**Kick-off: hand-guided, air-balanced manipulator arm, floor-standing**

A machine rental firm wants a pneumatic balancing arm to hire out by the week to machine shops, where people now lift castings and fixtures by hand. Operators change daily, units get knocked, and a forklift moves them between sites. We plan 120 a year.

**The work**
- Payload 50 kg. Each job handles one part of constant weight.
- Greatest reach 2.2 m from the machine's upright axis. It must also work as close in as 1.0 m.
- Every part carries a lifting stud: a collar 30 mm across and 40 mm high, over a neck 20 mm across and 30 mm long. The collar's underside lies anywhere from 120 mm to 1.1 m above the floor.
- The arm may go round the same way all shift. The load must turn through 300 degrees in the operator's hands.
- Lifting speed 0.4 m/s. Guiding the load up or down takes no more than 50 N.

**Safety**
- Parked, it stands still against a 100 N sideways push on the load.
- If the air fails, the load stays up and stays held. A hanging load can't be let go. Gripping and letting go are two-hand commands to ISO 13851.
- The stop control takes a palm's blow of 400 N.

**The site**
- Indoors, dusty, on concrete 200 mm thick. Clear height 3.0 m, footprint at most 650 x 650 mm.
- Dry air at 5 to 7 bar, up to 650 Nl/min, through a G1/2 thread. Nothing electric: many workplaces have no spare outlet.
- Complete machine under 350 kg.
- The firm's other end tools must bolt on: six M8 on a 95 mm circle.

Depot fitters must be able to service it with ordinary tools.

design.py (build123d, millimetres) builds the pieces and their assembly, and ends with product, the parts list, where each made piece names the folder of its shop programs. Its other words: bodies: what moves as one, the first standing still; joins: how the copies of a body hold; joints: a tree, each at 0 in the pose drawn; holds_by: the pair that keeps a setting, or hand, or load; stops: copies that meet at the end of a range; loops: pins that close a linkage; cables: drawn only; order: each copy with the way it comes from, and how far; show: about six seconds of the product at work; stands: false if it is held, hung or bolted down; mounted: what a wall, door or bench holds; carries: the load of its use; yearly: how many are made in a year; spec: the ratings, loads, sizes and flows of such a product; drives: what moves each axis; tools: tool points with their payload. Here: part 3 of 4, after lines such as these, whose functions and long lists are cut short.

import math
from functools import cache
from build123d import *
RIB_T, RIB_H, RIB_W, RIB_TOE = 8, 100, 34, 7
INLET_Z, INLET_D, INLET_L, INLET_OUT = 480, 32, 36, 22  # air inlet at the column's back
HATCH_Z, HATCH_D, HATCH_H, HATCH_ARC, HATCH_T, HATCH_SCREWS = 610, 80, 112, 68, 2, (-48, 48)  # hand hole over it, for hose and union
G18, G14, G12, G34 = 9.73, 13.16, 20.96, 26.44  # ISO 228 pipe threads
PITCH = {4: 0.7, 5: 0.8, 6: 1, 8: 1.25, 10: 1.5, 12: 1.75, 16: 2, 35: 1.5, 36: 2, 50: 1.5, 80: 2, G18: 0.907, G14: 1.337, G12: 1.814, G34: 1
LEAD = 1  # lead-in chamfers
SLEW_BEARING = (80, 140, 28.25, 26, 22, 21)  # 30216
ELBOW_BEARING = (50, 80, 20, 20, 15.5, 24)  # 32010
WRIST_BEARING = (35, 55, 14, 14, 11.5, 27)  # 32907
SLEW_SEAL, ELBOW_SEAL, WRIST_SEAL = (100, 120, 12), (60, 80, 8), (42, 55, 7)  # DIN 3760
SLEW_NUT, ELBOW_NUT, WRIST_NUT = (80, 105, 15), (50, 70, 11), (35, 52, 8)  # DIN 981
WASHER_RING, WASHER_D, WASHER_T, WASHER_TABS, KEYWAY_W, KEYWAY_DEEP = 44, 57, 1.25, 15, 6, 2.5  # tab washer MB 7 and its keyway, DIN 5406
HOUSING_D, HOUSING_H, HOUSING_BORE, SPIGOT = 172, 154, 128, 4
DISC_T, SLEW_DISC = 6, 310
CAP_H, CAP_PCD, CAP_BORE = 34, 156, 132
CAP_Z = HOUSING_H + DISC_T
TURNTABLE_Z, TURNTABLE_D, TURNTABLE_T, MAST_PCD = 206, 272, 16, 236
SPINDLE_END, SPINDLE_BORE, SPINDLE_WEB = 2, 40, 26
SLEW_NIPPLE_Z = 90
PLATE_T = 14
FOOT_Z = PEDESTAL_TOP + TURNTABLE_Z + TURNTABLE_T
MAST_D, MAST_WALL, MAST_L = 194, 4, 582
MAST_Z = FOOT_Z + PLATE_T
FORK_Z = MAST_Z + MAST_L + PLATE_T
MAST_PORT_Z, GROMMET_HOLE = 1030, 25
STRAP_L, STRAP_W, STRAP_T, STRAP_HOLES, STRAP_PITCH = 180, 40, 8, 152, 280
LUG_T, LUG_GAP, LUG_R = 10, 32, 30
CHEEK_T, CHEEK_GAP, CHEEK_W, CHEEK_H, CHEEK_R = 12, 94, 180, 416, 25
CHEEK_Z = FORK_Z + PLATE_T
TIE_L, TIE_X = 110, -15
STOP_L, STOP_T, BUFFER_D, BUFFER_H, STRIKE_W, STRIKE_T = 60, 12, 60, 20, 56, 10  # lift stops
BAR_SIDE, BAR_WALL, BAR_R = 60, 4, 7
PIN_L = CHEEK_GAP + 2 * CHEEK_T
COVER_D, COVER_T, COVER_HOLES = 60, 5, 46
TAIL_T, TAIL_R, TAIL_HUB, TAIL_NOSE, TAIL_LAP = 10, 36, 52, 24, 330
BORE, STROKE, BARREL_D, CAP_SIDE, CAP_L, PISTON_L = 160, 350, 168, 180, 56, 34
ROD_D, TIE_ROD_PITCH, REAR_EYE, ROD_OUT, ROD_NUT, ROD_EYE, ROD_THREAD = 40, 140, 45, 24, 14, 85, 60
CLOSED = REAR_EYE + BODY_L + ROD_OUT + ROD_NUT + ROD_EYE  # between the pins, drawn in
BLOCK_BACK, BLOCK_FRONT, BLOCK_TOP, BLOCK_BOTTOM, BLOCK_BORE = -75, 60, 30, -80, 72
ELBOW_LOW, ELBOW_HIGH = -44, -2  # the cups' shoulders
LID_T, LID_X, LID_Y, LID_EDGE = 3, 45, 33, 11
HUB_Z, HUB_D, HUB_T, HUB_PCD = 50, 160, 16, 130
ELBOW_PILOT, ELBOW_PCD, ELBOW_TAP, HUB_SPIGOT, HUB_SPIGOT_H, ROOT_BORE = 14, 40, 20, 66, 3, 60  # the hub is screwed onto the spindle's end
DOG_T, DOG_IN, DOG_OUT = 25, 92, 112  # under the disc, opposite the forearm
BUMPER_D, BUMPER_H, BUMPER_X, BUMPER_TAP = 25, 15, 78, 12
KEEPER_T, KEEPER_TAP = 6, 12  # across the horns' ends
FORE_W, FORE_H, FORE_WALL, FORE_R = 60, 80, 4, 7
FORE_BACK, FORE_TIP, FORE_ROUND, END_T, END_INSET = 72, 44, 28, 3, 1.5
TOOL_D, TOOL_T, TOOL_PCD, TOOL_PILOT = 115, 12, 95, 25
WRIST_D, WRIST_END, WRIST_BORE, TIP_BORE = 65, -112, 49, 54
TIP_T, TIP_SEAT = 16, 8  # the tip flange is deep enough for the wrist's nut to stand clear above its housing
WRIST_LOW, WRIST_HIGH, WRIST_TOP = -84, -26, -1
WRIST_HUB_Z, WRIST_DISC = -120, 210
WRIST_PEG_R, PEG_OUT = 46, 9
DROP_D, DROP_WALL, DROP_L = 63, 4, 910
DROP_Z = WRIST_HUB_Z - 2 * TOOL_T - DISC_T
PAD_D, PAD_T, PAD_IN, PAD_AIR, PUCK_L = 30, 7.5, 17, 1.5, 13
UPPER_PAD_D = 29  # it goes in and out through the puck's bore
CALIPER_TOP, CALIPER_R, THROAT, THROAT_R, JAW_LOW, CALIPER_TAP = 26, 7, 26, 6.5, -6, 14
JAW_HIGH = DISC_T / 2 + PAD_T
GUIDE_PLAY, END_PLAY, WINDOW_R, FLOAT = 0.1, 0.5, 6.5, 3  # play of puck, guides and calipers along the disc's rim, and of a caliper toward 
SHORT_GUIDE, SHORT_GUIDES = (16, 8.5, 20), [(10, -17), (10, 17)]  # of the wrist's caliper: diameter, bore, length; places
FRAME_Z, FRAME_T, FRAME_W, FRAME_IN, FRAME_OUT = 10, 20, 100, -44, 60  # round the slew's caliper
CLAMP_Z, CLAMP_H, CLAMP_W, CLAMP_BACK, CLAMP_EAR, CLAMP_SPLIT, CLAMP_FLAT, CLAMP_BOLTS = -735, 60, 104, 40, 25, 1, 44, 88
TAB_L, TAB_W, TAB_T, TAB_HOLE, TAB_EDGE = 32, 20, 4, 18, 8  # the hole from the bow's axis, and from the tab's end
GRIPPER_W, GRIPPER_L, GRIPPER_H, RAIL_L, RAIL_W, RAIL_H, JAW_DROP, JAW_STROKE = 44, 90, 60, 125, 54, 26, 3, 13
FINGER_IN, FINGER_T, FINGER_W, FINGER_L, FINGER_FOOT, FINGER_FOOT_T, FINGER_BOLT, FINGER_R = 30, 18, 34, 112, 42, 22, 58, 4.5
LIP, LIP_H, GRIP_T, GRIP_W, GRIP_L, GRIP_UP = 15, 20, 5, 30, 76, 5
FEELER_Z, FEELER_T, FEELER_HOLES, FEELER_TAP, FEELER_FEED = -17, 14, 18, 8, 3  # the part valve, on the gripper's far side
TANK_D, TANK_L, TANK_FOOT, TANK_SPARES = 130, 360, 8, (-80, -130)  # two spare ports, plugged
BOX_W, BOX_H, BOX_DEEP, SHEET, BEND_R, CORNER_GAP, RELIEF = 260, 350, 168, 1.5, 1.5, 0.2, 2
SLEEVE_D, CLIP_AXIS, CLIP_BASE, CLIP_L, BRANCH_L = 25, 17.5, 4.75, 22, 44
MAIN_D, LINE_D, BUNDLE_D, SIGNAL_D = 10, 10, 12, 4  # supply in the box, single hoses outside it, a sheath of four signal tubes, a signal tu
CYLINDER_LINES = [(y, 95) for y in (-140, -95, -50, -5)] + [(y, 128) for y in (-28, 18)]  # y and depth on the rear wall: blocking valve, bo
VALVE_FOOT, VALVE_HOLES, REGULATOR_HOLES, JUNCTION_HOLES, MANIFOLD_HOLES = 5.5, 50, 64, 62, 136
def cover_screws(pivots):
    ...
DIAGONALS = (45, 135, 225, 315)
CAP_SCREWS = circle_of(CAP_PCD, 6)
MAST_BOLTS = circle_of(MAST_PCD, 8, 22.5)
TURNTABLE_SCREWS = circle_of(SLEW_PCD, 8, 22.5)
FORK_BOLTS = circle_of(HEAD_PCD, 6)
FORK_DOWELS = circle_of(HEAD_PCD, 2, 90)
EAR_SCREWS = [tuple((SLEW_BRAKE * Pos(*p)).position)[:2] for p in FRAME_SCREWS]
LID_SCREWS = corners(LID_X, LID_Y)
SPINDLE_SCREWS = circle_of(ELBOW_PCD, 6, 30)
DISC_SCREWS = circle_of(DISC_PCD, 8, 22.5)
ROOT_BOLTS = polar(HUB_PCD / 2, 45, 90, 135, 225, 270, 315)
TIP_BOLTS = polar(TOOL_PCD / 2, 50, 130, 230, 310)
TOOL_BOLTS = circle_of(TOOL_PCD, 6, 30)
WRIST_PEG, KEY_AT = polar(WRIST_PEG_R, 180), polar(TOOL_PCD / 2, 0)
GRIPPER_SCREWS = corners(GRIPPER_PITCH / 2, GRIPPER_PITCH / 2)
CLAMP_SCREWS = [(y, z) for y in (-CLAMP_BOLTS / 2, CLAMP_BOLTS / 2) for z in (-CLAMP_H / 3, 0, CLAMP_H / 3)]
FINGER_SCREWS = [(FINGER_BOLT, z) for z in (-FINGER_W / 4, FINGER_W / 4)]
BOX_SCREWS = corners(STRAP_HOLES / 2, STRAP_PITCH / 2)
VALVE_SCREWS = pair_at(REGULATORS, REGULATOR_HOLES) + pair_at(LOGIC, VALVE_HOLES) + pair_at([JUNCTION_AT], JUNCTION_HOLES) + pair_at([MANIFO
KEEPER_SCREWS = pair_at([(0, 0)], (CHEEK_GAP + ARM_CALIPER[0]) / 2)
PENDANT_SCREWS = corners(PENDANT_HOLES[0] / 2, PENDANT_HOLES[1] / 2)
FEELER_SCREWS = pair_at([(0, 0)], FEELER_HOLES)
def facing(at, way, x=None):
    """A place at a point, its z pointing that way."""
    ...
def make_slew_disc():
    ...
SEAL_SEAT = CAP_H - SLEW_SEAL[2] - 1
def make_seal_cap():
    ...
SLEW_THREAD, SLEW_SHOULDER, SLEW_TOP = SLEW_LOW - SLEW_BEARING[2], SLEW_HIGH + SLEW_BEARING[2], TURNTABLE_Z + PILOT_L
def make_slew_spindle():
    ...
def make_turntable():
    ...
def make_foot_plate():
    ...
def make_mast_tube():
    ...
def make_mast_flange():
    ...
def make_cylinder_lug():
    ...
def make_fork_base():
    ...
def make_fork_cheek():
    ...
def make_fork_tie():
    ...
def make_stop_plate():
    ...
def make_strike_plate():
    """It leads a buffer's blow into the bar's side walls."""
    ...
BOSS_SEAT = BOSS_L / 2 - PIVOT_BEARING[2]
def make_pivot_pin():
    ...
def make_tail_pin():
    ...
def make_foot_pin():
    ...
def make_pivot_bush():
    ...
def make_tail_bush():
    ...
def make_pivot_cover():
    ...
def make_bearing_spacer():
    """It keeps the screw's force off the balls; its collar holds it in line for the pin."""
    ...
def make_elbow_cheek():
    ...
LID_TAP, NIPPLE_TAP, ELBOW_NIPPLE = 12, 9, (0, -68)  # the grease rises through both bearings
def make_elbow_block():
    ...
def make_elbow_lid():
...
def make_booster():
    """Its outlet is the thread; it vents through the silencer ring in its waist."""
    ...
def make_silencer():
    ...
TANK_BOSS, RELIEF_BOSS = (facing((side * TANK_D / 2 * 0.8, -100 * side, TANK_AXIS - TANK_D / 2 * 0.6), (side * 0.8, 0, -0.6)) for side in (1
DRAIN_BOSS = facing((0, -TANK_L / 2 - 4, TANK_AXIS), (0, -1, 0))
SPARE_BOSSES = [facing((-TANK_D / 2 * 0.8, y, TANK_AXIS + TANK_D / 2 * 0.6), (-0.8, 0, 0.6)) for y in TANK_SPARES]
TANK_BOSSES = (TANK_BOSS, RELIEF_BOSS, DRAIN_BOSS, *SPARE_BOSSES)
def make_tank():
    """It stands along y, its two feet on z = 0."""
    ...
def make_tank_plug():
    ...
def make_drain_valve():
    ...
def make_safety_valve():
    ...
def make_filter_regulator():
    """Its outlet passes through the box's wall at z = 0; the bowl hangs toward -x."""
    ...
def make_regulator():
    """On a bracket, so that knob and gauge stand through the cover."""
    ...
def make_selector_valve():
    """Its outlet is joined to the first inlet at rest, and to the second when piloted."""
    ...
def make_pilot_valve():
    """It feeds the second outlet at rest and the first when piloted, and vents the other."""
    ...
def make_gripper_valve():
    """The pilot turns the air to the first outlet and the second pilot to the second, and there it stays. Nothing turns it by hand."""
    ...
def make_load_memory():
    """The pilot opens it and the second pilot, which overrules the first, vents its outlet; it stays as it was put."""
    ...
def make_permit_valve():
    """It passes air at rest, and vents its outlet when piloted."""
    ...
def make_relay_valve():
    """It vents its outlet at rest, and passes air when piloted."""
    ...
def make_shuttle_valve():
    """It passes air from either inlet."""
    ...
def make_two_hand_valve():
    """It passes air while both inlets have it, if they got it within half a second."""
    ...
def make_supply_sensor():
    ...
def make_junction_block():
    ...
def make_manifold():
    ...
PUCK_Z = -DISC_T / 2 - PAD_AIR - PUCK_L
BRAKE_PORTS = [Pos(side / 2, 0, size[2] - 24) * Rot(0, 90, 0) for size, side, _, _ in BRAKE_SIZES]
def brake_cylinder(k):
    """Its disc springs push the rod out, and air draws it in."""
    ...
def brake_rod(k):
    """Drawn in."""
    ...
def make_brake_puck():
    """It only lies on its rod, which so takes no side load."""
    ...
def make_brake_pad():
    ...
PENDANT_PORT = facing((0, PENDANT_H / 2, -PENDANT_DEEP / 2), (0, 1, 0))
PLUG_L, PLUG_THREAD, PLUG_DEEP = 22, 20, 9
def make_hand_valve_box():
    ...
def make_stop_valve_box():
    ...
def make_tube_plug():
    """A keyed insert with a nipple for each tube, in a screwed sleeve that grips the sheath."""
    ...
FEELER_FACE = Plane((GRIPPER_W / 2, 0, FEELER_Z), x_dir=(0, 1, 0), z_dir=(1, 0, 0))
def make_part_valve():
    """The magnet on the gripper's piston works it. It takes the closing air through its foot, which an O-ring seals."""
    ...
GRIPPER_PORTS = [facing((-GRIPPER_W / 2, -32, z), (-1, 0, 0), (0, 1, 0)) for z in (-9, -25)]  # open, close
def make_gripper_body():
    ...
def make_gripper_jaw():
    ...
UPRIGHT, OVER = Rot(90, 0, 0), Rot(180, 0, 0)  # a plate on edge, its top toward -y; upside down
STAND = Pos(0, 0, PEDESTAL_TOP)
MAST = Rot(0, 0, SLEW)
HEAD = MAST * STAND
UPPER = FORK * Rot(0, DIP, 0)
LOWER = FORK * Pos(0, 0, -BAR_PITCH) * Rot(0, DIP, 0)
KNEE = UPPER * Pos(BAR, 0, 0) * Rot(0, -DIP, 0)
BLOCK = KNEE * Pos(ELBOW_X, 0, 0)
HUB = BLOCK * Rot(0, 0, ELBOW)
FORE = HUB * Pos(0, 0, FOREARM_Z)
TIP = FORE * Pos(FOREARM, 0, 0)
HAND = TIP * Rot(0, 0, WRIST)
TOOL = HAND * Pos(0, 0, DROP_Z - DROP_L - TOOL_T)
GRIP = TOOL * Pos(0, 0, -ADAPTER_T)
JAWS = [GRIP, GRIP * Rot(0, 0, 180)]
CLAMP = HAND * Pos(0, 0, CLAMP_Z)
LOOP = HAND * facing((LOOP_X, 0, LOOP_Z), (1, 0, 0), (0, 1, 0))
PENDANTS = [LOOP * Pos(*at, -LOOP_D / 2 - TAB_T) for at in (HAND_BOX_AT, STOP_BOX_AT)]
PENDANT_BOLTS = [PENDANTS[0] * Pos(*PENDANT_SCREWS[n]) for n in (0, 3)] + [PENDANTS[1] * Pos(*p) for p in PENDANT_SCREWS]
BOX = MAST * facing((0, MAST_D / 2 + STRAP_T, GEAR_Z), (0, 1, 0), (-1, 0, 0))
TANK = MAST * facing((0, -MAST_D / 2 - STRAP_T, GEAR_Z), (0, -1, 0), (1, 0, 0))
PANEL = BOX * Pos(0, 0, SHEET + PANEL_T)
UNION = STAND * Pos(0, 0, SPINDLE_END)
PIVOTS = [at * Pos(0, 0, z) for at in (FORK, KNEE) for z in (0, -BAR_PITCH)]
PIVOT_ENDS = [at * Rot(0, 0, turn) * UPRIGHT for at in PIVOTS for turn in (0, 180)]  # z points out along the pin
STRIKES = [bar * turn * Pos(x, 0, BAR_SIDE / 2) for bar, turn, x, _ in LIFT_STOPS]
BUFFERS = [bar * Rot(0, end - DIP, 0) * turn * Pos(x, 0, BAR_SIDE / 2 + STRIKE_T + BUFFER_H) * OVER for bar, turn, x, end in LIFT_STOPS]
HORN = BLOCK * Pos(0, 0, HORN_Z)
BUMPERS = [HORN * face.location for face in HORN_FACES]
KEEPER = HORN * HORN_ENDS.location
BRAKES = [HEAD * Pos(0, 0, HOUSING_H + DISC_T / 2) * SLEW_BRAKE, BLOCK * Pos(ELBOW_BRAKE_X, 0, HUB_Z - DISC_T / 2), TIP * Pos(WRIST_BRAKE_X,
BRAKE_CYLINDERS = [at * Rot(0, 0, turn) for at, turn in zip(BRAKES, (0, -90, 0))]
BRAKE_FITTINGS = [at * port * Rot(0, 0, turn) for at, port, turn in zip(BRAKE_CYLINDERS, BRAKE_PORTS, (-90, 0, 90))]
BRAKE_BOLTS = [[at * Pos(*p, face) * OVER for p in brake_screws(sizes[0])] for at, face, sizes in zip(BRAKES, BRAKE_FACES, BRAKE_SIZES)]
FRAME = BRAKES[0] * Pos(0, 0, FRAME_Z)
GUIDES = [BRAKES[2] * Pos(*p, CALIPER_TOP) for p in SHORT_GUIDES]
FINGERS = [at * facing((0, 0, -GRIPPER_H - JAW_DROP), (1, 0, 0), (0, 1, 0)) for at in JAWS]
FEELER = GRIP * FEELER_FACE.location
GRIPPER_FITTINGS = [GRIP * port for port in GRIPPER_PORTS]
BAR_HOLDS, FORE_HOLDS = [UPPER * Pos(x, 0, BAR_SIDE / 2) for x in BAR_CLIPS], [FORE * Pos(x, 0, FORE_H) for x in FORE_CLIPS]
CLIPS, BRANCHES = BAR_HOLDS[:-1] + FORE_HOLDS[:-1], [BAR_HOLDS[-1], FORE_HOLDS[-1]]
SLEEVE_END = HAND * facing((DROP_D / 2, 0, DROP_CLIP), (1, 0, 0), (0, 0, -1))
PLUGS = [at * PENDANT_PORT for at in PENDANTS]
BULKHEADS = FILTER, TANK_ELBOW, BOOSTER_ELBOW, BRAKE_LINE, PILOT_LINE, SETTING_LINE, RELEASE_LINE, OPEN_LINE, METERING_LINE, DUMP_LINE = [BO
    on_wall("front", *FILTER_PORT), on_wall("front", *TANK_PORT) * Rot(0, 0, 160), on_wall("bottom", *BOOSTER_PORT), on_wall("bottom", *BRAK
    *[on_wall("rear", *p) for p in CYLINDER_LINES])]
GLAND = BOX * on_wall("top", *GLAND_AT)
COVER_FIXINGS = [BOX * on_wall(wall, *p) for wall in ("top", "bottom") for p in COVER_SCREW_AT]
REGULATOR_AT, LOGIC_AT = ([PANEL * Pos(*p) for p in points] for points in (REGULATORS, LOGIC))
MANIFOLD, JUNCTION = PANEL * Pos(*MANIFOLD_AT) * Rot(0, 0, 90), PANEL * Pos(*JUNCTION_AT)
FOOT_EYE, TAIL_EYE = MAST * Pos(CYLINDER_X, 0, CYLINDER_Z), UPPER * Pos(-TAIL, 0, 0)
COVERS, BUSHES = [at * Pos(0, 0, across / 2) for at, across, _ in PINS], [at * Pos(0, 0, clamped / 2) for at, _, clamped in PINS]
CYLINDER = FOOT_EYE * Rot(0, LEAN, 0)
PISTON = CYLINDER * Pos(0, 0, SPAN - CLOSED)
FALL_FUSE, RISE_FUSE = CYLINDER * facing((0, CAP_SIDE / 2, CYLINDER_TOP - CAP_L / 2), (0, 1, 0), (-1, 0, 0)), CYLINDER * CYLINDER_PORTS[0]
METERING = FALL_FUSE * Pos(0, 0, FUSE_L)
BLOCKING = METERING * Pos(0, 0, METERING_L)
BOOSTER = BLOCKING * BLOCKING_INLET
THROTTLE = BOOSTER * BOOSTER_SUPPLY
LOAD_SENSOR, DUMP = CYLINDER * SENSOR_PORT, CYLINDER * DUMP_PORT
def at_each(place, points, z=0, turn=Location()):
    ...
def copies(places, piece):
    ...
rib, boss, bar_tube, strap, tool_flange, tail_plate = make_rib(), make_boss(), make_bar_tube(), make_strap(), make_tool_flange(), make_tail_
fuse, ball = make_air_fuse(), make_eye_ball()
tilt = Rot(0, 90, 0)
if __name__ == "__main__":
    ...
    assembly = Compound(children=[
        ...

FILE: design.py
        STAND * Pos(0, 0, HOUSING_H) * make_slew_disc(),  # Slew disc-1
        STAND * Pos(0, 0, CAP_Z) * make_seal_cap(),  # Seal cap-1
        STAND * Pos(0, 0, CAP_Z + SEAL_SEAT + SLEW_SEAL[2]) * OVER * shaft_seal(SLEW_SEAL),  # Slew seal-1
        *copies(at_each(STAND, CAP_SCREWS, CAP_Z + CAP_H), hex_bolt(6, 55)),  # Seal cap screw
        *copies([STAND * facing((0, HOUSING_D / 2, SLEW_NIPPLE_Z), (0, 1, 0)), BLOCK * Pos(BLOCK_FRONT, *ELBOW_NIPPLE) * tilt], make_grease_nipple()),  # Grease nipple
        HEAD * make_slew_spindle(),  # Slew spindle-1
        HEAD * Pos(0, 0, TURNTABLE_Z) * make_turntable(),  # Turntable-1
        *copies(at_each(HEAD, TURNTABLE_SCREWS, TURNTABLE_Z + TURNTABLE_T + SPIGOT), cap_screw(12, 40)),  # Turntable screw
        HEAD * Pos(0, 0, SLEW_THREAD - SLEW_NUT[2]) * slotted_nut(SLEW_NUT),  # Slew nut-1
        UNION * MAST * make_union_rotor(),  # Union rotor-1
        UNION * make_union_body(),  # Union body-1

        MAST * Pos(0, 0, FOOT_Z) * make_foot_plate(),  # Foot plate-1
        MAST * Pos(0, 0, MAST_Z) * make_mast_tube(),  # Mast tube-1
        MAST * Pos(0, 0, MAST_Z + MAST_L) * make_mast_flange(),  # Mast flange-1
        *copies([MAST * Rot(0, 0, a) * Pos(MAST_D / 2, RIB_T / 2, MAST_Z) * UPRIGHT for a in DIAGONALS], rib),  # Rib
        *copies([MAST * Pos(0, y, MAST_Z) * UPRIGHT for y in (-LUG_GAP / 2, LUG_GAP / 2 + LUG_T)], make_cylinder_lug()),  # Cylinder lug
        *copies([side * Pos(0, y, -STRAP_T) for side in (TANK, BOX) for y in (-STRAP_PITCH / 2, STRAP_PITCH / 2)], strap),  # Strap
        *copies(at_each(MAST, MAST_BOLTS, MAST_Z), cap_screw(12, 30)),  # Mast screw
        MAST * facing((0, MAST_D / 2, MAST_PORT_Z), (0, 1, 0)) * make_grommet(),  # Grommet-1
        MAST * Pos(0, 0, FORK_Z) * make_fork_base(),  # Fork base-1
        *copies([MAST * Pos(0, y, CHEEK_Z) * UPRIGHT for y in (-CHEEK_GAP / 2, PIN_L / 2)], make_fork_cheek()),  # Fork cheek
        *copies([MAST * Rot(0, 0, a) * Pos(PIN_L / 2, RIB_T / 2, CHEEK_Z) * UPRIGHT for a in (-90, 90)], rib),  # Rib
        MAST * Pos(TIE_X, 0, CHEEK_Z + CHEEK_H - CHEEK_T) * make_fork_tie(),  # Fork tie-1
        *copies([at * Pos(0, 0, -STOP_T) for at in BUFFERS], make_stop_plate()),  # Stop plate
        *copies(BUFFERS, stud_buffer(BUFFER_D, BUFFER_H, 10)),  # Buffer
        *copies(at_each(MAST, FORK_BOLTS, CHEEK_Z), cap_screw(10, 30)),  # Fork screw
        *copies(at_each(MAST, FORK_DOWELS, FORK_Z - 12), dowel(24)),  # Fork dowel

        UPPER * bar_tube,  # Bar tube-1
        LOWER * OVER * bar_tube,  # Bar tube-2
        *copies([at * UPRIGHT for at in PIVOTS], boss),  # Boss
        *copies([UPPER * Pos(0, y, 0) * UPRIGHT for y in (-BAR_SIDE / 2, BAR_SIDE / 2 + TAIL_T)], tail_plate),  # Tail plate
        *copies(STRIKES, make_strike_plate()),  # Strike plate
        *copies([at * Pos(0, 0, BOSS_SEAT) for at in PIVOT_ENDS], make_pivot_bearing_outer()),  # Pivot bearing outer
        *copies([at * Pos(0, 0, BOSS_SEAT) for at in PIVOT_ENDS], make_pivot_bearing_inner()),  # Pivot bearing inner
        *copies([at * UPRIGHT for at in PIVOTS], make_bearing_spacer()),  # Bearing spacer
        *copies([at * UPRIGHT for at in PIVOTS], make_pivot_pin()),  # Pivot pin
        *copies(BUSHES[:5], make_pivot_bush()),  # Pivot bush
        BUSHES[5] * make_tail_bush(),  # Tail bush-1
        *copies(COVERS, make_pivot_cover()),  # Pivot cover
        *copies([at * Pos(0, 0, COVER_T) for at in COVERS], cap_screw(6, 16)),  # Pin screw
        *copies([p for at in COVERS for p in at_each(at, cover_screws([(0, 0)]), COVER_T)], cap_screw(5, 12)),  # Pivot cover screw

        CYLINDER * make_cylinder_rear_cap(),  # Cylinder rear cap-1
        CYLINDER * make_cylinder_barrel(),  # Cylinder barrel-1
        CYLINDER * make_cylinder_front_cap(),  # Cylinder front cap-1
        *copies(at_each(CYLINDER, TIE_RODS), make_cylinder_tie_rod()),  # Cylinder tie rod
        PISTON * make_cylinder_rod(),  # Cylinder rod-1
        PISTON * Pos(0, 0, CYLINDER_TOP + ROD_OUT) * lock_nut(36, 50, ROD_NUT),  # Rod nut-1
        PISTON * Pos(0, 0, CLOSED) * make_rod_eye(),  # Rod eye-1
        FOOT_EYE * UPRIGHT * ball,  # Rear eye ball-1
        TAIL_EYE * UPRIGHT * ball,  # Rod eye ball-1
        FALL_FUSE * fuse,  # Fall fuse-1
        RISE_FUSE * fuse,  # Rise fuse-1
        METERING * make_metering_valve(),  # Metering valve-1
        DUMP * make_dump_valve(),  # Dump valve-1
        LOAD_SENSOR * make_load_sensor(),  # Load sensor-1
        BLOCKING * make_blocking_valve(),  # Blocking valve-1
        BOOSTER * make_booster(),  # Booster-1
        THROTTLE * make_supply_throttle(),  # Supply throttle-1
        RISE_FUSE * Pos(0, 0, FUSE_L) * make_silencer(),  # Silencer-1
        FOOT_EYE * UPRIGHT * make_foot_pin(),  # Foot pin-1
        TAIL_EYE * UPRIGHT * make_tail_pin(),  # Tail pin-1

        *copies([KNEE * Pos(0, y, 0) * UPRIGHT for y in (-CHEEK_GAP / 2, PIN_L / 2)], make_elbow_cheek()),  # Elbow cheek
        BLOCK * make_elbow_block(),  # Elbow block-1
        *copies([BLOCK * Pos(0, 0, ELBOW_HIGH), BLOCK * Pos(0, 0, ELBOW_LOW) * OVER], taper_cup(ELBOW_BEARING)),  # Elbow cup
        *copies([HUB * Pos(0, 0, ELBOW_HIGH), HUB * Pos(0, 0, ELBOW_LOW) * OVER], taper_cone(ELBOW_BEARING)),  # Elbow cone
        BLOCK * Pos(0, 0, BLOCK_TOP - LEAD) * OVER * shaft_seal(ELBOW_SEAL),  # Elbow seal-1
        HORN * make_elbow_stop(),  # Elbow stop-1
        *copies(BUMPERS, stud_buffer(BUMPER_D, BUMPER_H, 6)),  # Bumper
        HUB * make_elbow_spindle(),  # Elbow spindle-1
        HUB * Pos(0, 0, HUB_Z) * make_elbow_hub(),  # Elbow hub-1
        *copies(at_each(HUB, SPINDLE_SCREWS, HUB_Z + HUB_T + HUB_SPIGOT_H), cap_screw(10, 35)),  # Spindle screw
        HUB * Pos(0, 0, HUB_Z - DISC_T) * make_elbow_disc(),  # Elbow disc-1
        HUB * Pos(0, 0, HUB_Z - DISC_T - DOG_T) * Rot(0, 0, 180) * make_elbow_dog(),  # Elbow dog-1
        *copies(at_each(HUB, DISC_SCREWS, HUB_Z - DISC_T, OVER), sunk_screw(6, 16)),  # Disc screw
        HUB * Pos(0, 0, ELBOW_THREAD - ELBOW_NUT[2]) * slotted_nut(ELBOW_NUT),  # Elbow nut-1
        BLOCK * Pos(0, 0, BLOCK_BOTTOM - LID_T) * make_elbow_lid(),  # Elbow lid-1
        *copies(at_each(BLOCK, LID_SCREWS, BLOCK_BOTTOM - LID_T, OVER), cap_screw(6, 12)),  # Lid screw

        FORE * Pos(0, 0, -PLATE_T) * make_root_flange(),  # Root flange-1
        FORE * Pos(0, 0, FORE_H / 2) * make_forearm_tube(),  # Forearm tube-1
        FORE * facing((-FORE_BACK - END_T, 0, ROOT_CAP_LEG), (1, 0, 0), (0, 0, 1)) * make_root_cap(),  # Root cap-1
        TIP * Pos(FORE_TIP, 0, FORE_H / 2) * tilt * make_tip_cap(),  # Tip cap-1

        TIP * Pos(0, 0, -TIP_T) * make_tip_flange(),  # Tip flange-1
        *copies(at_each(FORE, ROOT_BOLTS), cap_screw(10, 25)),  # Root screw
        TIP * Pos(0, 0, WRIST_FLANGE_Z) * make_wrist_flange(),  # Wrist flange-1
        TIP * make_wrist_housing(),  # Wrist housing-1
        TIP * Pos(0, 0, WRIST_FACE - DISC_T / 2 + CALIPER_TOP + FLOAT) * make_brake_arm(),  # Brake arm-1
        *copies(at_each(TIP, TIP_BOLTS, WRIST_FLANGE_Z, OVER), cap_screw(8, 20)),  # Flange screw
        *copies([TIP * Pos(0, 0, WRIST_HIGH), TIP * Pos(0, 0, WRIST_LOW) * OVER], taper_cup(WRIST_BEARING)),  # Wrist cup
        *copies([HAND * Pos(0, 0, WRIST_HIGH), HAND * Pos(0, 0, WRIST_LOW) * OVER], taper_cone(WRIST_BEARING)),  # Wrist cone
        TIP * Pos(0, 0, WRIST_END + LEAD) * shaft_seal(WRIST_SEAL),  # Wrist seal-1
        HAND * make_wrist_spindle(),  # Wrist spindle-1
        HAND * Pos(0, 0, WRIST_THREAD) * make_tab_washer(),  # Tab washer-1
        HAND * Pos(0, 0, WRIST_THREAD + WASHER_T) * slotted_nut(WRIST_NUT),  # Wrist nut-1
        TIP * Pos(WRIST_PEG_R, 0, WRIST_HUB_Z + 2) * dowel(24),  # Arm peg-1
        HAND * Pos(*WRIST_PEG[0], WRIST_HUB_Z + PEG_OUT - 20) * dowel(20),  # Hub peg-1
        HAND * Pos(0, 0, DROP_Z + TOOL_T) * make_wrist_disc(),  # Wrist disc-1
        *copies([HAND * Pos(0, 0, DROP_Z), TOOL * Pos(0, 0, TOOL_T) * OVER], tool_flange),  # Tool flange
        HAND * Pos(0, 0, DROP_Z - DROP_L) * make_drop_tube(),  # Drop tube-1
        *copies(at_each(HAND, TOOL_BOLTS, DROP_Z, OVER), cap_screw(8, 30)),  # Hub screw

        *copies(BRAKES[:2], make_caliper()),  # Caliper
        BRAKES[2] * make_wrist_caliper(),  # Wrist caliper-1
        BRAKE_CYLINDERS[0] * brake_cylinder(0),  # Slew brake cylinder-1
        BRAKE_CYLINDERS[1] * brake_cylinder(1),  # Elbow brake cylinder-1
        BRAKE_CYLINDERS[2] * brake_cylinder(2),  # Brake cylinder-1
        BRAKES[0] * brake_rod(0),  # Slew brake rod-1
        BRAKES[1] * brake_rod(1),  # Elbow brake rod-1
        BRAKES[2] * brake_rod(2),  # Brake rod-1
        *copies([at * Pos(0, 0, JAW_HIGH) * OVER for at in BRAKES], make_brake_pad()),  # Brake pad
        *copies([at * Pos(0, 0, PUCK_Z) for at in BRAKES], make_brake_puck()),  # Brake puck
        *copies(BRAKE_BOLTS[0], cap_screw(6, 100)),  # Slew brake screw
        *copies(BRAKE_BOLTS[1], cap_screw(6, 80)),  # Elbow brake screw
        *copies(BRAKE_BOLTS[2], cap_screw(5, 55)),  # Brake screw
        FRAME * make_caliper_frame(),  # Caliper frame-1
        FRAME * Pos(0, 0, FRAME_T) * make_frame_hanger(),  # Frame hanger-1
        *copies(at_each(MAST, EAR_SCREWS, MAST_Z), cap_screw(8, 65)),  # Frame screw
        KEEPER * make_caliper_keeper(),  # Caliper keeper-1
        *copies(at_each(KEEPER, KEEPER_SCREWS, KEEPER_T), cap_screw(6, 16)),  # Keeper screw
        *copies(GUIDES, make_short_guide()),  # Short guide
        *copies([at * Pos(0, 0, SHORT_GUIDE[2]) for at in GUIDES], cap_screw(8, 30)),  # Short guide screw
        *copies(BRAKE_FITTINGS, elbow_fitting(G18, LINE_D)),  # Line fitting

        CLAMP * make_clamp_saddle(),  # Clamp saddle-1
        CLAMP * Rot(0, 0, 180) * make_clamp_cap(),  # Clamp cap-1
        *copies([CLAMP * facing((-CLAMP_EAR, y, z), (-1, 0, 0)) for y, z in CLAMP_SCREWS], cap_screw(6, 35)),  # Clamp screw
        CLAMP * Pos(CLAMP_BACK, 0, 0) * make_handle_stay(),  # Handle stay-1
        LOOP * Rot(0, 0, 90) * make_handle_post(),  # Handle post-1
        *copies([LOOP, LOOP * Rot(0, 0, 180)], make_handle_bow()),  # Handle bow
        PENDANTS[0] * make_hand_valve_box(),  # Hand valve box-1
        PENDANTS[1] * make_stop_valve_box(),  # Stop valve box-1
        *copies(PLUGS, make_tube_plug()),  # Tube plug
        *copies(PENDANT_BOLTS[:2], make_handle_tab()),  # Handle tab
        PENDANTS[1] * make_handle_plate(),  # Handle plate-1
        *copies([at * Pos(0, 0, TAB_T) for at in PENDANT_BOLTS], cap_screw(5, 12)),  # Tab screw

        TOOL * make_adapter(),  # Adapter-1
        *copies(at_each(TOOL, TOOL_BOLTS, TOOL_T), cap_screw(8, 25)),  # Tool screw
        GRIP * make_gripper_body(),  # Gripper body-1
        *copies(at_each(TOOL, GRIPPER_SCREWS, -ADAPTER_SINK), cap_screw(6, 20)),  # Gripper screw
        *copies(JAWS, make_gripper_jaw()),  # Gripper jaw
        *copies(FINGERS, make_finger()),  # Finger
        FEELER * make_part_valve(),  # Part valve-1
        *copies(at_each(FEELER, FEELER_SCREWS, FEELER_T), cap_screw(4, 20)),  # Part valve screw
        *copies(GRIPPER_FITTINGS, elbow_fitting(G18, SIGNAL_D)),  # Gripper fitting
        *copies([at * facing((0, FINGER_IN, -GRIPPER_H - JAW_DROP - FINGER_L + LIP_H + GRIP_UP + GRIP_L / 2), (0, -1, 0), (0, 0, 1)) for at in JAWS], make_grip_pad()),  # Grip pad
        *copies([at * Pos(z, y, -GRIPPER_H - JAW_DROP - FINGER_FOOT_T) * OVER for at in JAWS for y, z in FINGER_SCREWS], cap_screw(6, 30)),  # Finger screw

        TANK * make_tank(),  # Air tank-1
        *copies(at_each(TANK, BOX_SCREWS, TANK_FOOT / 2), cap_screw(8, 12)),  # Tank screw
        *copies(at_each(PANEL, BOX_SCREWS), cap_screw(8, 16)),  # Panel screw
        TANK * TANK_BOSS * Pos(0, 0, 4) * make_tank_fitting(),  # Tank fitting-1
        TANK * RELIEF_BOSS * Pos(0, 0, 4) * make_safety_valve(),  # Safety valve-1
        TANK * DRAIN_BOSS * Pos(0, 0, 4) * make_drain_valve(),  # Drain valve-1
        *copies([TANK * at * Pos(0, 0, 4) for at in SPARE_BOSSES], make_tank_plug()),  # Tank plug
        BOX * make_control_box(),  # Control box-1
        BOX * Pos(0, 0, SHEET) * make_valve_panel(),  # Valve panel-1
        BOX * Pos(0, 0, COVER_Z) * Rot(0, 180, 0) * make_box_cover(),  # Box cover-1
        *copies([at * Pos(0, 0, -SHEET) * OVER for at in COVER_FIXINGS], make_clinch_nut()),  # Clinch nut
        *copies([at * Pos(0, 0, (COVER_H - BOX_H) / 2) for at in COVER_FIXINGS], cap_screw(5, 8)),  # Box screw
        *copies(REGULATOR_AT, make_regulator()),  # Balance regulator
        LOGIC_AT[0] * make_selector_valve(),  # Selector valve-1
        *copies([LOGIC_AT[1], LOGIC_AT[7]], make_relay_valve()),  # Relay valve
        LOGIC_AT[2] * make_permit_valve(),  # Permit valve-1
        LOGIC_AT[3] * make_load_memory(),  # Load memory-1
        LOGIC_AT[4] * make_shuttle_valve(),  # Shuttle valve-1
        LOGIC_AT[5] * make_gripper_valve(),  # Gripper valve-1
        LOGIC_AT[6] * make_pilot_valve(),  # Pilot valve-1
        LOGIC_AT[8] * make_two_hand_valve(),  # Two-hand valve-1
        LOGIC_AT[9] * make_supply_sensor(),  # Supply sensor-1
        JUNCTION * make_junction_block(),  # Junction block-1
        MANIFOLD * make_manifold(),  # Manifold-1
        *copies(at_each(PANEL, VALVE_SCREWS, VALVE_FOOT), cap_screw(4, 10)),  # Valve screw
        FILTER * make_filter_regulator(),  # Filter regulator-1
        *copies([TANK_ELBOW, BOOSTER_ELBOW], make_bulkhead_elbow()),  # Bulkhead elbow
        *copies(BULKHEADS[3:], make_signal_bulkhead()),  # Signal bulkhead
        *copies([at * Pos(0, 0, -SHEET) * OVER for at in BULKHEADS], lock_nut(20, 24, 5)),  # Bulkhead nut
        GLAND * make_sleeve_gland(),  # Sleeve gland-1
        GLAND * Pos(0, 0, -SHEET) * OVER * lock_nut(32, 38, 6),  # Gland nut-1
        *copies(CLIPS, make_sleeve_clip()),  # Sleeve clip
        *copies(BRANCHES, make_sleeve_branch()),  # Sleeve branch
        SLEEVE_END * make_sleeve_end(),  # Sleeve end-1
        *copies([at * Pos(0, 0, CLIP_BASE) for at in (*BAR_HOLDS, *FORE_HOLDS, SLEEVE_END)], sunk_screw(4, 10)),  # Clip screw
    ])


# The product
def each(name, *numbers):
    """Copies of a piece: the first so many, or those listed."""
    return [f"{name}-{k}" for k in (range(1, numbers[0] + 1) if len(numbers) == 1 else numbers)]


def span(name, first, last):
    return [f"{name}-{k}" for k in range(first, last + 1)]


def ones(*names):
    return [f"{name}-1" for name in names]


def spot(place, x=0, y=0, z=0):
    return [round(v, 3) for v in (place * Pos(x, y, z)).position]


def way(place, x=0, y=0, z=0):
    return [round(v, 6) for v in (place * Pos(x, y, z)).position - place.position]


def thread(d, place, low, high, male=False, pitch=None):
    return {"male": male, "d": d, "pitch": pitch or PITCH[d], "from": spot(place, z=low), "to": spot(place, z=high)}


def made(name, material="mild steel S235", finish="#eb9a10 paint", **more):
    return {name: {"folder": name.lower().replace(" ", "_"), "material": material, "finish": finish, **more}}


def bought(name, sold_as, material, finish, grams, *threads, **more):
    return {name: {"bought": sold_as, "material": material, "finish": finish, "grams": grams, **({"threads": list(threads)} if threads else {}), **more}}


def screws(finish="blackened steel", **named):
    return {name.replace("_", " "): {"bought": size, "finish": finish} for name, size in named.items()}


def bearing(joint, number, size, grams):
    name = f"taper roller bearing {number}, {size[0]} x {size[1]} x {size[2]}"
    return bought(f"{joint} cup", name, "bearing steel 100Cr6", "ground steel", round(grams / 3)) | bought(f"{joint} cone", name, "bearing steel 100Cr6", "ground steel", round(2 * grams / 3))


HERE, ALU, STEEL, GROUND = Location(), "aluminium", "steel", "ground steel"
LIFT_CYLINDER = f"tie-rod air cylinder {BORE} x {STROKE} with spherical rear eye, cushioned at both ends, low friction, 9400 N pull at 5 bar"
ROD_END = "cylinder rod eye M36 x 2 with spherical bearing GE 30"
BRAKE_UNITS = [("Slew brake", "four-stage short-stroke air cylinder 50 x 3, rod out by disc springs with 2800 N, drawn in at 4.5 bar, with release screw", 820, 170),
               ("Elbow brake", "three-stage short-stroke air cylinder 50 x 3, rod out by disc springs with 1850 N, drawn in at 4.5 bar, with release screw", 630, 130),
               ("Brake", "two-stage short-stroke air cylinder 40 x 3, rod out by disc springs with 600 N, drawn in at 4.5 bar, with release screw", 295, 40)]  # with the grams of case and rod
GRIPPER = "parallel gripper, double-acting air cylinder 125 with closing spring and piston magnet, 13 mm a jaw, 900 N at 5 bar, 400 N without air"
ROTARY_UNION = "rotary air union G1/2 with hexagon socket, 12 mm push-in, 10 bar"
PAINTED = ["Base plate", "Column", "Inlet socket", "Hatch", "Gusset", "Rib", "Pedestal flange", "Housing flange", "Foot plate", "Mast tube", "Mast flange", "Cylinder lug", "Strap",
           "Fork base", "Fork cheek", "Fork tie", "Stop plate", "Strike plate", "Tail plate", "Pivot cover", "Elbow cheek", "Elbow block", "Elbow lid", "Elbow stop", "Root flange", "Root cap", "Tip cap",
           "Tip flange", "Wrist flange", "Tool flange", "Drop tube", "Handle stay", "Handle post", "Handle bow", "Handle tab", "Handle plate", "Caliper frame", "Frame hanger"]
PIECES = {}
for entry in (
    *[made(name) for name in PAINTED],
    *[made(name, "structural steel S355") for name in ("Bar tube", "Boss", "Forearm tube", "Slew housing", "Turntable", "Elbow hub", "Wrist housing", "Brake arm", "Clamp saddle", "Clamp cap")],
    made("Slew spindle", "steel C45", "steel", threads=[thread(80, HERE, SPINDLE_END, SLEW_THREAD, True)]),
    made("Elbow spindle", "steel C45", "steel", threads=[thread(50, HERE, ELBOW_END, ELBOW_THREAD, True)]),
    made("Wrist spindle", "alloy steel 42CrMo4", "blackened steel", threads=[thread(35, HERE, WRIST_THREAD, WRIST_TOP, True)]),  # bar as sold, quenched and tempered
    *[made(name, finish="blackened steel") for name in ("Slew disc", "Elbow disc", "Elbow dog", "Wrist disc", "Caliper keeper")],
    *[made(name, "structural steel S355", "blackened steel") for name in ("Bearing spacer", "Pivot bush", "Tail bush")],
    made("Short guide", "steel C45", "zinc steel"),
    made("Seal cap", finish="#66624a paint"),
    *[made(name, "steel C45", GROUND) for name in ("Pivot pin", "Tail pin", "Foot pin")],
    *[made(name, "aluminium 6061-T6", "anodised aluminium") for name in ("Caliper", "Wrist caliper", "Adapter", "Finger")],
    *[made(name, "steel DC01", "#b4b7ad paint") for name in ("Control box", "Box cover")],
    made("Valve panel", finish="zinc steel"),
    made("Grip pad", "rubber NBR", "black rubber"),
    # All screws and nuts go in with medium threadlocker, all pipe threads with sealant.
    screws(Levelling_screw="ISO4762 M12x45", Pedestal_bolt="ISO4017 M12x50", Pedestal_nut="ISO4032 M12", Seal_cap_screw="ISO4017 M6x55", Turntable_screw="ISO4762 M12x40", Mast_screw="ISO4762 M12x30",
           Fork_screw="ISO4762 M10x30", Pin_screw="ISO4762 M6x16", Pivot_cover_screw="ISO4762 M5x12", Spindle_screw="ISO4762 M10x35", Disc_screw="ISO10642 M6x16", Lid_screw="ISO4762 M6x12",
           Root_screw="ISO4762 M10x25", Flange_screw="ISO4762 M8x20", Hub_screw="ISO4762 M8x30", Slew_brake_screw="ISO4762 M6x100", Elbow_brake_screw="ISO4762 M6x80", Brake_screw="ISO4762 M5x55",
           Frame_screw="ISO4762 M8x65", Short_guide_screw="ISO4762 M8x30", Clamp_screw="ISO4762 M6x35", Tool_screw="ISO4762 M8x25", Gripper_screw="ISO4762 M6x20", Tank_screw="ISO4762 M8x12",
           Finger_screw="ISO4762 M6x30", Keeper_screw="ISO4762 M6x16", Part_valve_screw="ISO4762 M4x20", Panel_screw="ISO4762 M8x16", Clip_screw="ISO10642 M4x10"),
    screws("zinc steel", Anchor_washer="ISO7089 M16", Anchor_nut="ISO4032 M16", Box_screw="ISO4762 M5x8", Valve_screw="ISO4762 M4x10", Clinch_nut="CLINCH M5", Tab_screw="ISO4762 M5x12",
           Hatch_screw="ISO4762 M4x8"),
    *[bought(name, f"hardened dowel pin 8 m6 x {length}, steel, ISO 8734", "hardened steel, 60 HRC", GROUND, round(0.39 * length, 1)) for name, length in (("Fork dowel", 24), ("Arm peg", 24), ("Hub peg", 20))],
    bought("Anchor", "chemical anchor stud M16", STEEL, "zinc steel", 75, thread(16, HERE, 0, 48, True)),
    bearing("Slew", 30216, SLEW_BEARING, 1600), bearing("Elbow", 32010, ELBOW_BEARING, 370), bearing("Wrist", 32907, WRIST_BEARING, 120),
    *[bought(f"Pivot bearing {ring}", "deep groove ball bearing 6206-2RS, 30 x 62 x 16", "bearing steel 100Cr6", GROUND, grams) for ring, grams in (("outer", 150), ("inner", 50))],
    *[bought(f"{joint} seal", "rotary shaft seal {} x {} x {}, type A, nbr".format(*size), "rubber", "black rubber", grams)
      for joint, size, grams in (("Slew", SLEW_SEAL, 91), ("Elbow", ELBOW_SEAL, 36), ("Wrist", WRIST_SEAL, 15))],
    *[bought(f"{joint} nut", f"self-locking slotted bearing nut M{size[0]} x {PITCH[size[0]]}", STEEL, "blackened steel", grams, thread(size[0], HERE, 0, size[2]))
      for joint, size, grams in (("Slew", SLEW_NUT, 400), ("Elbow", ELBOW_NUT, 150))],
    bought("Wrist nut", "slotted bearing nut KM 7, M35 x 1.5, DIN 981", STEEL, "blackened steel", 55, thread(WRIST_NUT[0], HERE, 0, WRIST_NUT[2])),
    bought("Tab washer", "tab lock washer MB 7, DIN 5406", STEEL, "steel", 10),
    bought("Grease nipple", "cone-head lubricating nipple M6 x 1", STEEL, "zinc steel", 3, thread(6, HERE, -5.5, 0, True)),
    bought("Buffer", "polyurethane stop buffer 60 x 20, 90 Shore A, on a steel plate, stud M10", "rubber", "black rubber", 120, thread(10, HERE, -10, 0, True)),
    bought("Bumper", "polyurethane stop buffer 25 x 15, 90 Shore A, on a steel plate, stud M6", "rubber", "black rubber", 17, thread(6, HERE, -10, 0, True)),
    bought("Grommet", "rubber grommet for a 25 mm hole, bore 18", "rubber", "black rubber", 5, flexible=True),
    bought("Union rotor", ROTARY_UNION, "stainless steel", "stainless steel", 130, thread(G12, HERE, 0, 14, True)),
    bought("Union body", ROTARY_UNION, ALU, ALU, 170),
    bought("Inlet valve", "lockable venting shut-off valve G1/2, 10 bar", "brass", "nickel", 190, thread(G12, HERE, -12, 0, True)),
    bought("Inlet fitting", "push-in elbow G1/2, 12 mm tube, 10 bar", "brass", "nickel", 60, thread(G12, HERE, -7, 0, True)),
    bought("Line fitting", "push-in elbow G1/8, 10 mm tube, 10 bar", "pbt", "black plastic", 18, thread(G18, HERE, -7, 0, True)),
    bought("Gripper fitting", "push-in elbow G1/8, 4 mm tube, 10 bar", "pbt", "black plastic", 11, thread(G18, HERE, -7, 0, True)),
    bought("Tank fitting", "push-in fitting G1/4, 12 mm tube, straight, 10 bar", "brass", "nickel", 32, thread(G14, HERE, -7, 0, True)),
    bought("Supply throttle", f"push-in fitting G1/4, 12 mm tube, straight, with a {THROTTLE_BORE} mm orifice: 550 Nl/min at 5 bar", "brass", "nickel", 34, thread(G14, HERE, -7, 0, True)),
    bought("Cylinder rear cap", LIFT_CYLINDER, ALU, "black paint", 3100, thread(G34, CYLINDER_PORTS[0], -16, 0), *[thread(16, Pos(*p), REAR_EYE, TIE_THREAD[1]) for p in TIE_RODS]),
    bought("Cylinder front cap", LIFT_CYLINDER, ALU, "black paint", 3000, thread(G34, CYLINDER_PORTS[1], -16, 0), thread(G18, SENSOR_PORT, -8, 0), thread(G12, DUMP_PORT, -12, 0)),
    bought("Cylinder barrel", LIFT_CYLINDER, ALU, "anodised aluminium", 2130),
    bought("Cylinder tie rod", LIFT_CYLINDER, STEEL, "zinc steel", 800, thread(16, HERE, *TIE_THREAD, True)),
    bought("Cylinder rod", LIFT_CYLINDER, "chromed steel C45", "chrome", 6500, thread(36, HERE, CYLINDER_TOP + ROD_OUT, CYLINDER_TOP + ROD_OUT + ROD_THREAD, True)),
    bought("Rod nut", "piston rod nut M36 x 2", STEEL, "zinc steel", 125, thread(36, HERE, 0, ROD_NUT)),
    bought("Rod eye", ROD_END, STEEL, "zinc steel", 1000, thread(36, HERE, -ROD_EYE, ROD_THREAD - ROD_EYE - 8)),
    *[bought(name, unit, "bearing steel 100Cr6", GROUND, 80) for name, unit in (("Rear eye ball", LIFT_CYLINDER), ("Rod eye ball", ROD_END))],
    *[bought(name, f"air fuse G3/4, flow from its male end, shuts at {shuts} Nl/min and then bleeds {bleeds} Nl/min, resets by itself, {pressure}", ALU, "anodised aluminium", 75, thread(G34, HERE, -12, 0, True),
             thread(G34, HERE, FUSE_L - 16, FUSE_L)) for name, shuts, bleeds, pressure in (("Fall fuse", 750, 100, "10 bar"), ("Rise fuse", 240, 80, "low-pressure type, 0 to 4 bar"))],
    bought("Metering valve", "air-piloted 2/2 valve G3/4, normally open, with a needle bypass set to 220 Nl/min at 2.2 bar, 10 bar", ALU, "black paint", 220, thread(G34, HERE, -12, 0, True),
           thread(G34, HERE, METERING_L - 16, METERING_L)),
    bought("Dump valve", "air-piloted unloading valve G1/2 with silencer, normally closed, relieves down to 1.4 bar when piloted, 10 bar", ALU, "black paint", 150, thread(G12, HERE, -12, 0, True)),
    bought("Blocking valve", "air-piloted 2/2 blocking valve G3/4, normally closed both ways, with manual vent, 10 bar", ALU, "black paint", 330, thread(G34, HERE, -12, 0, True), thread(G34, BLOCKING_INLET, -16, 0)),
    bought("Silencer", "sintered bronze silencer G3/4", "bronze", "bronze", 90, thread(G34, HERE, -12, 0, True)),
    *[bought(f"{name} cylinder", unit, ALU, ALU, case, thread(G18, port, -8, 0)) | bought(f"{name} rod", unit, "stainless steel", "stainless steel", moving)
      for (name, unit, case, moving), port in zip(BRAKE_UNITS, BRAKE_PORTS)],
    bought("Brake pad", f"disc brake puck {UPPER_PAD_D} x {PAD_T}, steel backed, stud M8", "friction lining", "dark grey paint", 26, thread(8, HERE, -10, 0, True)),
    bought("Brake puck", "loose disc brake puck 30 x 13, 4 mm of lining on a turned steel back", "friction lining", "dark grey paint", 56),
    *[bought(name, f"pneumatic pendant box with three 3/2 valves: a guarded push-button, a two-position selector and {third}; keyed socket for four 4 mm tubes, brass inserts, 10 bar", "ABS",
             "light grey plastic", 460, thread(PLUG_THREAD, PENDANT_PORT, -PLUG_DEEP - 1, 0, False, 1.5), *[thread(5, Pos(*p), -12, 0) for p in PENDANT_SCREWS])
      for name, third in (("Hand valve box", "a plain push-button"), ("Stop valve box", "a latching mushroom stop"))],
    bought("Tube plug", "keyed multi-tube plug M20 for four 4 mm tubes in a 12 mm sheath, 10 bar", "POM", "light grey plastic", 14, thread(PLUG_THREAD, HERE, -PLUG_DEEP, 0, True, 1.5)),
    bought("Part valve", "flanged twin position valve for a gripper: two adjustable magnet-operated 3/2 valves, normally closed, 4 mm push-in, 10 bar", ALU, ALU, 45),
    bought("Gripper body", GRIPPER, ALU, "anodised aluminium", 1250, *[thread(G18, port, -8, 0) for port in GRIPPER_PORTS], *[thread(6, Pos(*p), -14, 0) for p in GRIPPER_SCREWS],
           *[thread(4, FEELER_FACE.location * Pos(*p), -FEELER_TAP, 0) for p in FEELER_SCREWS]),
    bought("Gripper jaw", GRIPPER, STEEL, "blackened steel", 185, *[thread(6, Pos(z, y, -GRIPPER_H - JAW_DROP), 0, 12) for y, z in FINGER_SCREWS]),
    bought("Air tank", "steel air receiver 4 litres, 10 bar, with feet", STEEL, "#eb9a10 paint", 3560, *[thread(G14, boss, -6, 4) for boss in TANK_BOSSES]),
    bought("Safety valve", "safety relief valve G1/4, set to 8 bar", "brass", "brass", 45, thread(G14, HERE, -7, 0, True)),
    bought("Tank plug", "hexagon head screw plug G1/4", STEEL, "blackened steel", 24, thread(G14, HERE, -7, 0, True)),
    bought("Drain valve", "mini ball valve G1/4, 10 bar", "brass", "nickel", 55, thread(G14, HERE, -7, 0, True)),
    bought("Balance regulator", "precision air regulator without bleed, with key-locked knob, stopped at 2.5 bar, with gauge and bracket, 4 mm push-in", ALU, "black paint", 420),
    bought("Selector valve", "air-piloted universal 3/2 valve for use as a selector, 0 to 10 bar at every port, 4 mm push-in", ALU, ALU, 110),
    bought("Pilot valve", "air-piloted 5/2 valve, spring return, 4 mm push-in, 10 bar", ALU, ALU, 120),
    bought("Permit valve", "air-piloted 3/2 valve, normally open, 4 mm push-in, 10 bar", ALU, ALU, 110),
    bought("Relay valve", "air-piloted 3/2 valve, normally closed, 4 mm push-in, 10 bar", ALU, ALU, 110),
    bought("Gripper valve", "bistable 5/2 valve with two air pilots and detent, without manual override, 4 mm push-in, 10 bar", ALU, ALU, 125),
    bought("Load memory", "bistable 3/2 valve with two air pilots and detent, reset dominant, 4 mm push-in, 10 bar", ALU, ALU, 115),
    bought("Shuttle valve", "shuttle valve, 4 mm push-in, 10 bar", ALU, ALU, 90),
    bought("Two-hand valve", "pneumatic two-hand control block, ISO 13851 type IIIA, 4 mm push-in, 10 bar", ALU, ALU, 110),
    bought("Load sensor", "screw-in pressure threshold 3/2 valve G1/8, damped, adjustable, open under 1.4 bar, 10 mm push-in", ALU, "black paint", 130, thread(G18, HERE, -7, 0, True)),
    bought("Supply sensor", "adjustable pressure sequence 3/2 valve, vents its outlet under 3.5 bar, 4 mm push-in, 10 bar", ALU, ALU, 140),
    bought("Junction block", "push-in junction block with five separate galleries, 4 mm tube, 10 bar", ALU, "anodised aluminium", 180),
    bought("Booster", "relieving volume booster 1:1 without bleed, outlet G3/4, supply G1/4, pilot 10 mm push-in, 10 bar", ALU, "black paint", 430, thread(G34, HERE, -12, 0, True), thread(G14, BOOSTER_SUPPLY, -9, 0)),
    bought("Manifold", "air manifold with check valve and gauge, 3 x 10 and 6 x 4 mm push-in, one of them before the check valve", ALU, "anodised aluminium", 380),
    bought("Filter regulator", "panel-mounted filter-regulator 40 micron with gauge, 10 bar", ALU, ALU, 300, thread(20, HERE, -12, 0, True, 1.5)),
    bought("Bulkhead elbow", "push-in bulkhead elbow M20, 12 to 10 mm tube", "brass", "nickel", 70, thread(20, HERE, -12, 0, True, 1.5)),
    bought("Signal bulkhead", "push-in bulkhead union M20, 10 to 4 mm tube", "brass", "nickel", 50, thread(20, HERE, -12, 0, True, 1.5)),
    bought("Bulkhead nut", "lock nut M20 x 1.5", "brass", "nickel", 8, thread(20, HERE, 0, 5, False, 1.5)),
    bought("Sleeve gland", "conduit gland M32 for 25 mm corrugated sleeve", "PA6", "black plastic", 16, thread(32, HERE, -12, 0, True, 1.5)),
    bought("Gland nut", "lock nut M32 x 1.5", "PA6", "black plastic", 4, thread(32, HERE, 0, 6, False, 1.5)),
    bought("Sleeve clip", "conduit clip for 25 mm corrugated sleeve", "PA6", "black plastic", 9),
    bought("Sleeve branch", "hinged conduit branch for 25 mm corrugated sleeve, with foot and push-in reducer 4 to 10 mm", "PA6", "black plastic", 34),
    bought("Sleeve end", "hinged conduit end for 25 mm corrugated sleeve, with foot and three 12 mm strain reliefs", "PA6", "black plastic", 42),
):
    PIECES |= entry


def pin_parts(k):
    """Pin k and its bush: the four pivots, then the cylinder's foot and tail."""
    return {5: ["Foot pin-1", "Pivot bush-5"], 6: ones("Tail pin", "Tail bush")}.get(k, [f"Pivot pin-{k}", f"Pivot bush-{k}"])


def cover_set(k):
    return [f"Pivot cover-{k}", f"Pin screw-{k}", *span("Pivot cover screw", 2 * k - 1, 2 * k)]


def pivot_set(*numbers):
    """What is fast in a fork or bracket at these pivots."""
    return [copy for k in numbers for copy in (*pin_parts(k), *span("Pivot bearing inner", 2 * k - 1, 2 * k), f"Bearing spacer-{k}", *cover_set(k))]


def brake_parts(k):
    """Caliper, cylinder, rod and the cylinder's screws."""
    name = BRAKE_UNITS[k - 1][0]
    return "Wrist caliper-1" if k == 3 else f"Caliper-{k}", f"{name} cylinder-1", f"{name} rod-1", each(f"{name} screw", 4)


def brake_set(k):
    caliper, cylinder, _, bolts = brake_parts(k)
    return [caliper, cylinder, f"Brake pad-{k}", f"Line fitting-{k}", *bolts] + (each("Short guide", 2) + each("Short guide screw", 2)) * (k == 3)


VALVES = (each("Balance regulator", 2) + each("Relay valve", 2)
          + ones("Selector valve", "Permit valve", "Load memory", "Shuttle valve", "Gripper valve", "Pilot valve", "Two-hand valve", "Supply sensor", "Junction block", "Manifold"))
SIGNAL_BULKHEADS = each("Signal bulkhead", len(CYLINDER_LINES) + 1)
BRAKED = {"slew": "mast", "elbow": "elbow bracket", "wrist": "forearm"}  # joint: what carries its caliper
CYLINDER_UNIT = ones("Cylinder rear cap", "Cylinder barrel", "Cylinder front cap") + each("Cylinder tie rod", 4)
BAR_HOLDERS, FORE_HOLDERS = each("Sleeve clip", 2) + ["Sleeve branch-1"], span("Sleeve clip", 3, 6) + ["Sleeve branch-2"]
BODIES = {
    "pedestal": ones("Base plate"),
    "mast": (ones("Slew spindle", "Turntable", "Slew nut", "Union rotor", "Foot plate", "Mast tube", "Mast flange", "Grommet", "Fork base", "Fork tie", "Rear eye ball", "Air tank", "Tank fitting", "Safety valve",
                  "Drain valve", "Control box", "Valve panel", "Box cover", "Filter regulator", "Sleeve gland", "Gland nut", "Caliper frame", "Frame hanger")
             + each("Frame screw", 4) + each("Slew cone", 2) + each("Turntable screw", 8) + span("Rib", 5, 10) + each("Cylinder lug", 2) + each("Strap", 4) + each("Mast screw", 8) + each("Fork cheek", 2) + each("Stop plate", 2)
             + each("Buffer", 2) + each("Fork screw", 6) + each("Fork dowel", 2) + pivot_set(1, 2) + pin_parts(5) + cover_set(5) + each("Tank plug", 2) + each("Tank screw", 4) + each("Panel screw", 4)
             + each("Clinch nut", 4) + each("Box screw", 4) + VALVES + each("Valve screw", len(VALVE_SCREWS)) + each("Bulkhead elbow", 2) + SIGNAL_BULKHEADS + each("Bulkhead nut", len(BULKHEADS))),
    "upper bar": (ones("Bar tube", "Rod eye ball") + ["Strike plate-2"] + each("Boss", 1, 3) + each("Tail plate", 2) + each("Pivot bearing outer", 1, 2, 5, 6) + pin_parts(6) + cover_set(6)
                  + BAR_HOLDERS + each("Clip screw", 3)),
    "lower bar": ["Bar tube-2", "Strike plate-1"] + each("Boss", 2, 4) + each("Pivot bearing outer", 3, 4, 7, 8),
    "cylinder": CYLINDER_UNIT + ones("Fall fuse", "Rise fuse", "Load sensor", "Dump valve", "Metering valve", "Blocking valve", "Booster", "Supply throttle", "Silencer"),
    "piston": ones("Cylinder rod", "Rod nut", "Rod eye"),
    "elbow bracket": (ones("Elbow block", "Caliper keeper", "Elbow stop", "Elbow seal", "Elbow lid") + each("Elbow cheek", 2) + pivot_set(3, 4) + each("Elbow cup", 2) + each("Bumper", 2) + each("Lid screw", 4)
                      + each("Keeper screw", 2) + ["Grease nipple-2"]),
    "forearm": (ones("Forearm tube", "Elbow spindle", "Elbow hub", "Elbow disc", "Elbow dog", "Elbow nut", "Root flange", "Root cap", "Tip cap", "Tip flange", "Wrist flange", "Wrist housing", "Brake arm",
                     "Wrist seal", "Arm peg")
                + each("Elbow cone", 2) + each("Spindle screw", 6) + each("Disc screw", 8) + each("Root screw", 6) + each("Flange screw", 4) + each("Wrist cup", 2) + FORE_HOLDERS + span("Clip screw", 4, 8)),
    "drop tube": (ones("Drop tube", "Wrist spindle", "Hub peg", "Wrist nut", "Tab washer", "Wrist disc", "Clamp saddle", "Clamp cap", "Handle stay", "Handle post", "Hand valve box", "Stop valve box", "Adapter",
                       "Handle plate", "Gripper body", "Part valve", "Sleeve end")
                  + each("Wrist cone", 2) + each("Gripper fitting", 2) + each("Tool flange", 2) + each("Hub screw", 6) + each("Clamp screw", 6) + each("Handle bow", 2) + each("Tube plug", 2)
                  + each("Handle tab", 2) + each("Tab screw", 6) + each("Tool screw", 6) + each("Gripper screw", 4) + each("Part valve screw", 2) + ["Clip screw-9"]),
    **{f"jaw {k}": [f"{name}-{k}" for name in ("Gripper jaw", "Finger", "Grip pad")] + span("Finger screw", 2 * k - 1, 2 * k) for k in (1, 2)},

    **{f"{joint} caliper": brake_set(k) for k, joint in enumerate(BRAKED, 1)},
    **{f"{joint} puck": [brake_parts(k)[2], f"Brake puck-{k}"] for k, joint in enumerate(BRAKED, 1)}}


def joined(how, first, *others):
    return [[first, other, how] for other in others]


JOINS = [  # all welds are MAG fillets, whose beads are left out
    *joined("weld", "Column-1", *ones("Base plate", "Pedestal flange", "Inlet socket"), *each("Gusset", 4), *each("Rib", 4)),
    *joined("weld", "Base plate-1", *each("Gusset", 4)), *joined("weld", "Pedestal flange-1", *each("Rib", 4)),
    *joined("weld", "Slew housing-1", "Housing flange-1"),
    *joined("weld", "Mast tube-1", *ones("Foot plate", "Mast flange"), *span("Rib", 5, 8), *each("Cylinder lug", 2), *each("Strap", 4)),
    *joined("weld", "Foot plate-1", *span("Rib", 5, 8), *each("Cylinder lug", 2)),
    *[j for k in (1, 2) for j in joined("weld", f"Fork cheek-{k}", *ones("Fork base", "Fork tie"), *each("Stop plate", 2), f"Rib-{8 + k}")],
    *joined("weld", "Fork base-1", *span("Rib", 9, 10)),
    *joined("weld", "Bar tube-1", *each("Boss", 1, 3), *each("Tail plate", 2), "Strike plate-2"), *joined("weld", "Boss-1", *each("Tail plate", 2)),
    *joined("weld", "Bar tube-2", *each("Boss", 2, 4), "Strike plate-1"),
    *joined("weld", "Elbow block-1", *each("Elbow cheek", 2), "Elbow stop-1"), *joined("weld", "Elbow disc-1", "Elbow dog-1"),
    *joined("weld", "Forearm tube-1", *ones("Root flange", "Root cap", "Tip cap", "Tip flange")),
    *joined("weld", "Wrist housing-1", *ones("Wrist flange", "Brake arm")),
    *joined("weld", "Drop tube-1", *each("Tool flange", 2)),
    *joined("weld", "Handle stay-1", *ones("Clamp saddle", "Handle post")), *joined("weld", "Handle post-1", *each("Handle bow", 2)),
    *joined("weld", "Handle bow-1", "Handle bow-2", "Handle plate-1"), *joined("weld", "Handle bow-2", *each("Handle tab", 2)),
    *joined("press", "Slew housing-1", *each("Slew cup", 2)), *joined("press", "Slew spindle-1", "Slew cone-1"), *joined("press", "Seal cap-1", "Slew seal-1"),
    *joined("press", "Elbow block-1", *each("Elbow cup", 2), "Elbow seal-1"), *joined("press", "Elbow spindle-1", "Elbow cone-1"),
    *joined("press", "Wrist housing-1", *each("Wrist cup", 2), "Wrist seal-1"), *joined("press", "Wrist spindle-1", "Hub peg-1"),
    *[j for k in range(1, 5) for j in joined("press", f"Boss-{k}", *span("Pivot bearing outer", 2 * k - 1, 2 * k))],
    *joined("press", "Mast flange-1", *each("Fork dowel", 2)), *joined("press", "Brake arm-1", "Arm peg-1"),
    *joined("press", "Control box-1", *each("Clinch nut", 4)), *joined("snap", "Mast tube-1", "Grommet-1"),
    *joined("clamp", "Drop tube-1", *ones("Clamp saddle", "Clamp cap")),
    *[[f"Brake puck-{k}", brake_parts(k)[2], "rests"] for k in (1, 2, 3)],
    *joined("glue", "Finger-1", "Grip pad-1"), *joined("glue", "Finger-2", "Grip pad-2")]


def put(names, place=None, x=0, y=0, z=0, travel=150):
    step = {"put": [names] if isinstance(names, str) else list(names)}
    return step | {"from": way(place, x, y, z), "travel": travel} if place else step


def group(name, *steps):
    return {"group": name, "steps": list(steps)}


def bar_steps(tube, first, second):
    return [put(tube), put(f"Boss-{first}", UPPER, x=-1), put(f"Boss-{second}", UPPER, x=1)]


def bearing_steps(*pivots):
    bearing_at = lambda n: put([f"Pivot bearing outer-{n}", f"Pivot bearing inner-{n}"], PIVOT_ENDS[n - 1], z=1, travel=40)
    return [step for k in pivots for step in (bearing_at(2 * k - 1), put(f"Bearing spacer-{k}", MAST, y=1, travel=90), bearing_at(2 * k))]


def pin_steps(k):
    (pin, bush), (cover, *bolts) = pin_parts(k), cover_set(k)
    return [put(pin, MAST, y=1, travel=130), *[put(names, MAST, y=-1, travel=40) for names in (bush, cover, bolts)]]


def under_rim(name, first, place, points, lift):
    """Screws and nuts that come in from the side, under what overhangs them."""
    return [{"put": [f"{name}-{k}"], "path": [[0, 0, lift], way(place, *(Vector(*p).normalized() * 150))]} for k, p in enumerate(points, first)]


def inside_box(names, place):
    """What comes in through the box's opening and then along z to its seat."""
    return {"put": names, "path": [way(place, z=-25), way(BOX, z=200)]}


def brake_steps(k):
    at, (caliper, cylinder, piston, bolts) = BRAKES[k - 1], brake_parts(k)
    return [group(f"brake cylinder {k}", put([cylinder, piston]), put(f"Line fitting-{k}", BRAKE_CYLINDERS[k - 1], x=1, travel=20)),
            group(f"brake {k}", put(caliper), put(f"Brake pad-{k}", at, z=-1, travel=55), put(f"Brake puck-{k}", at, z=-1, travel=30),
                  put(f"@brake cylinder {k}", at, z=-1, travel=30), put(bolts, at, z=-1, travel=110))]


# The hoses are plugged in before hatch and box cover go on, but have no steps here
ORDER = [
    group("pedestal", put("Base plate-1"), put("Column-1", HERE, z=1), *[put(f"Gusset-{k}", Rot(0, 0, a), x=1, z=1) for k, a in enumerate(DIAGONALS, 1)], put("Inlet socket-1", HERE, y=1),
          put("Pedestal flange-1", HERE, z=1), *[put(f"Rib-{k}", Rot(0, 0, a), x=1) for k, a in enumerate(DIAGONALS, 1)], put(each("Levelling screw", 8), HERE, z=1, travel=40),
          {"put": ["Inlet fitting-1"], "path": [[0, -50, 0], [0, 0, HATCH_Z - INLET_Z], [0, 200, 0]]}, put("Inlet valve-1", HERE, y=1)),
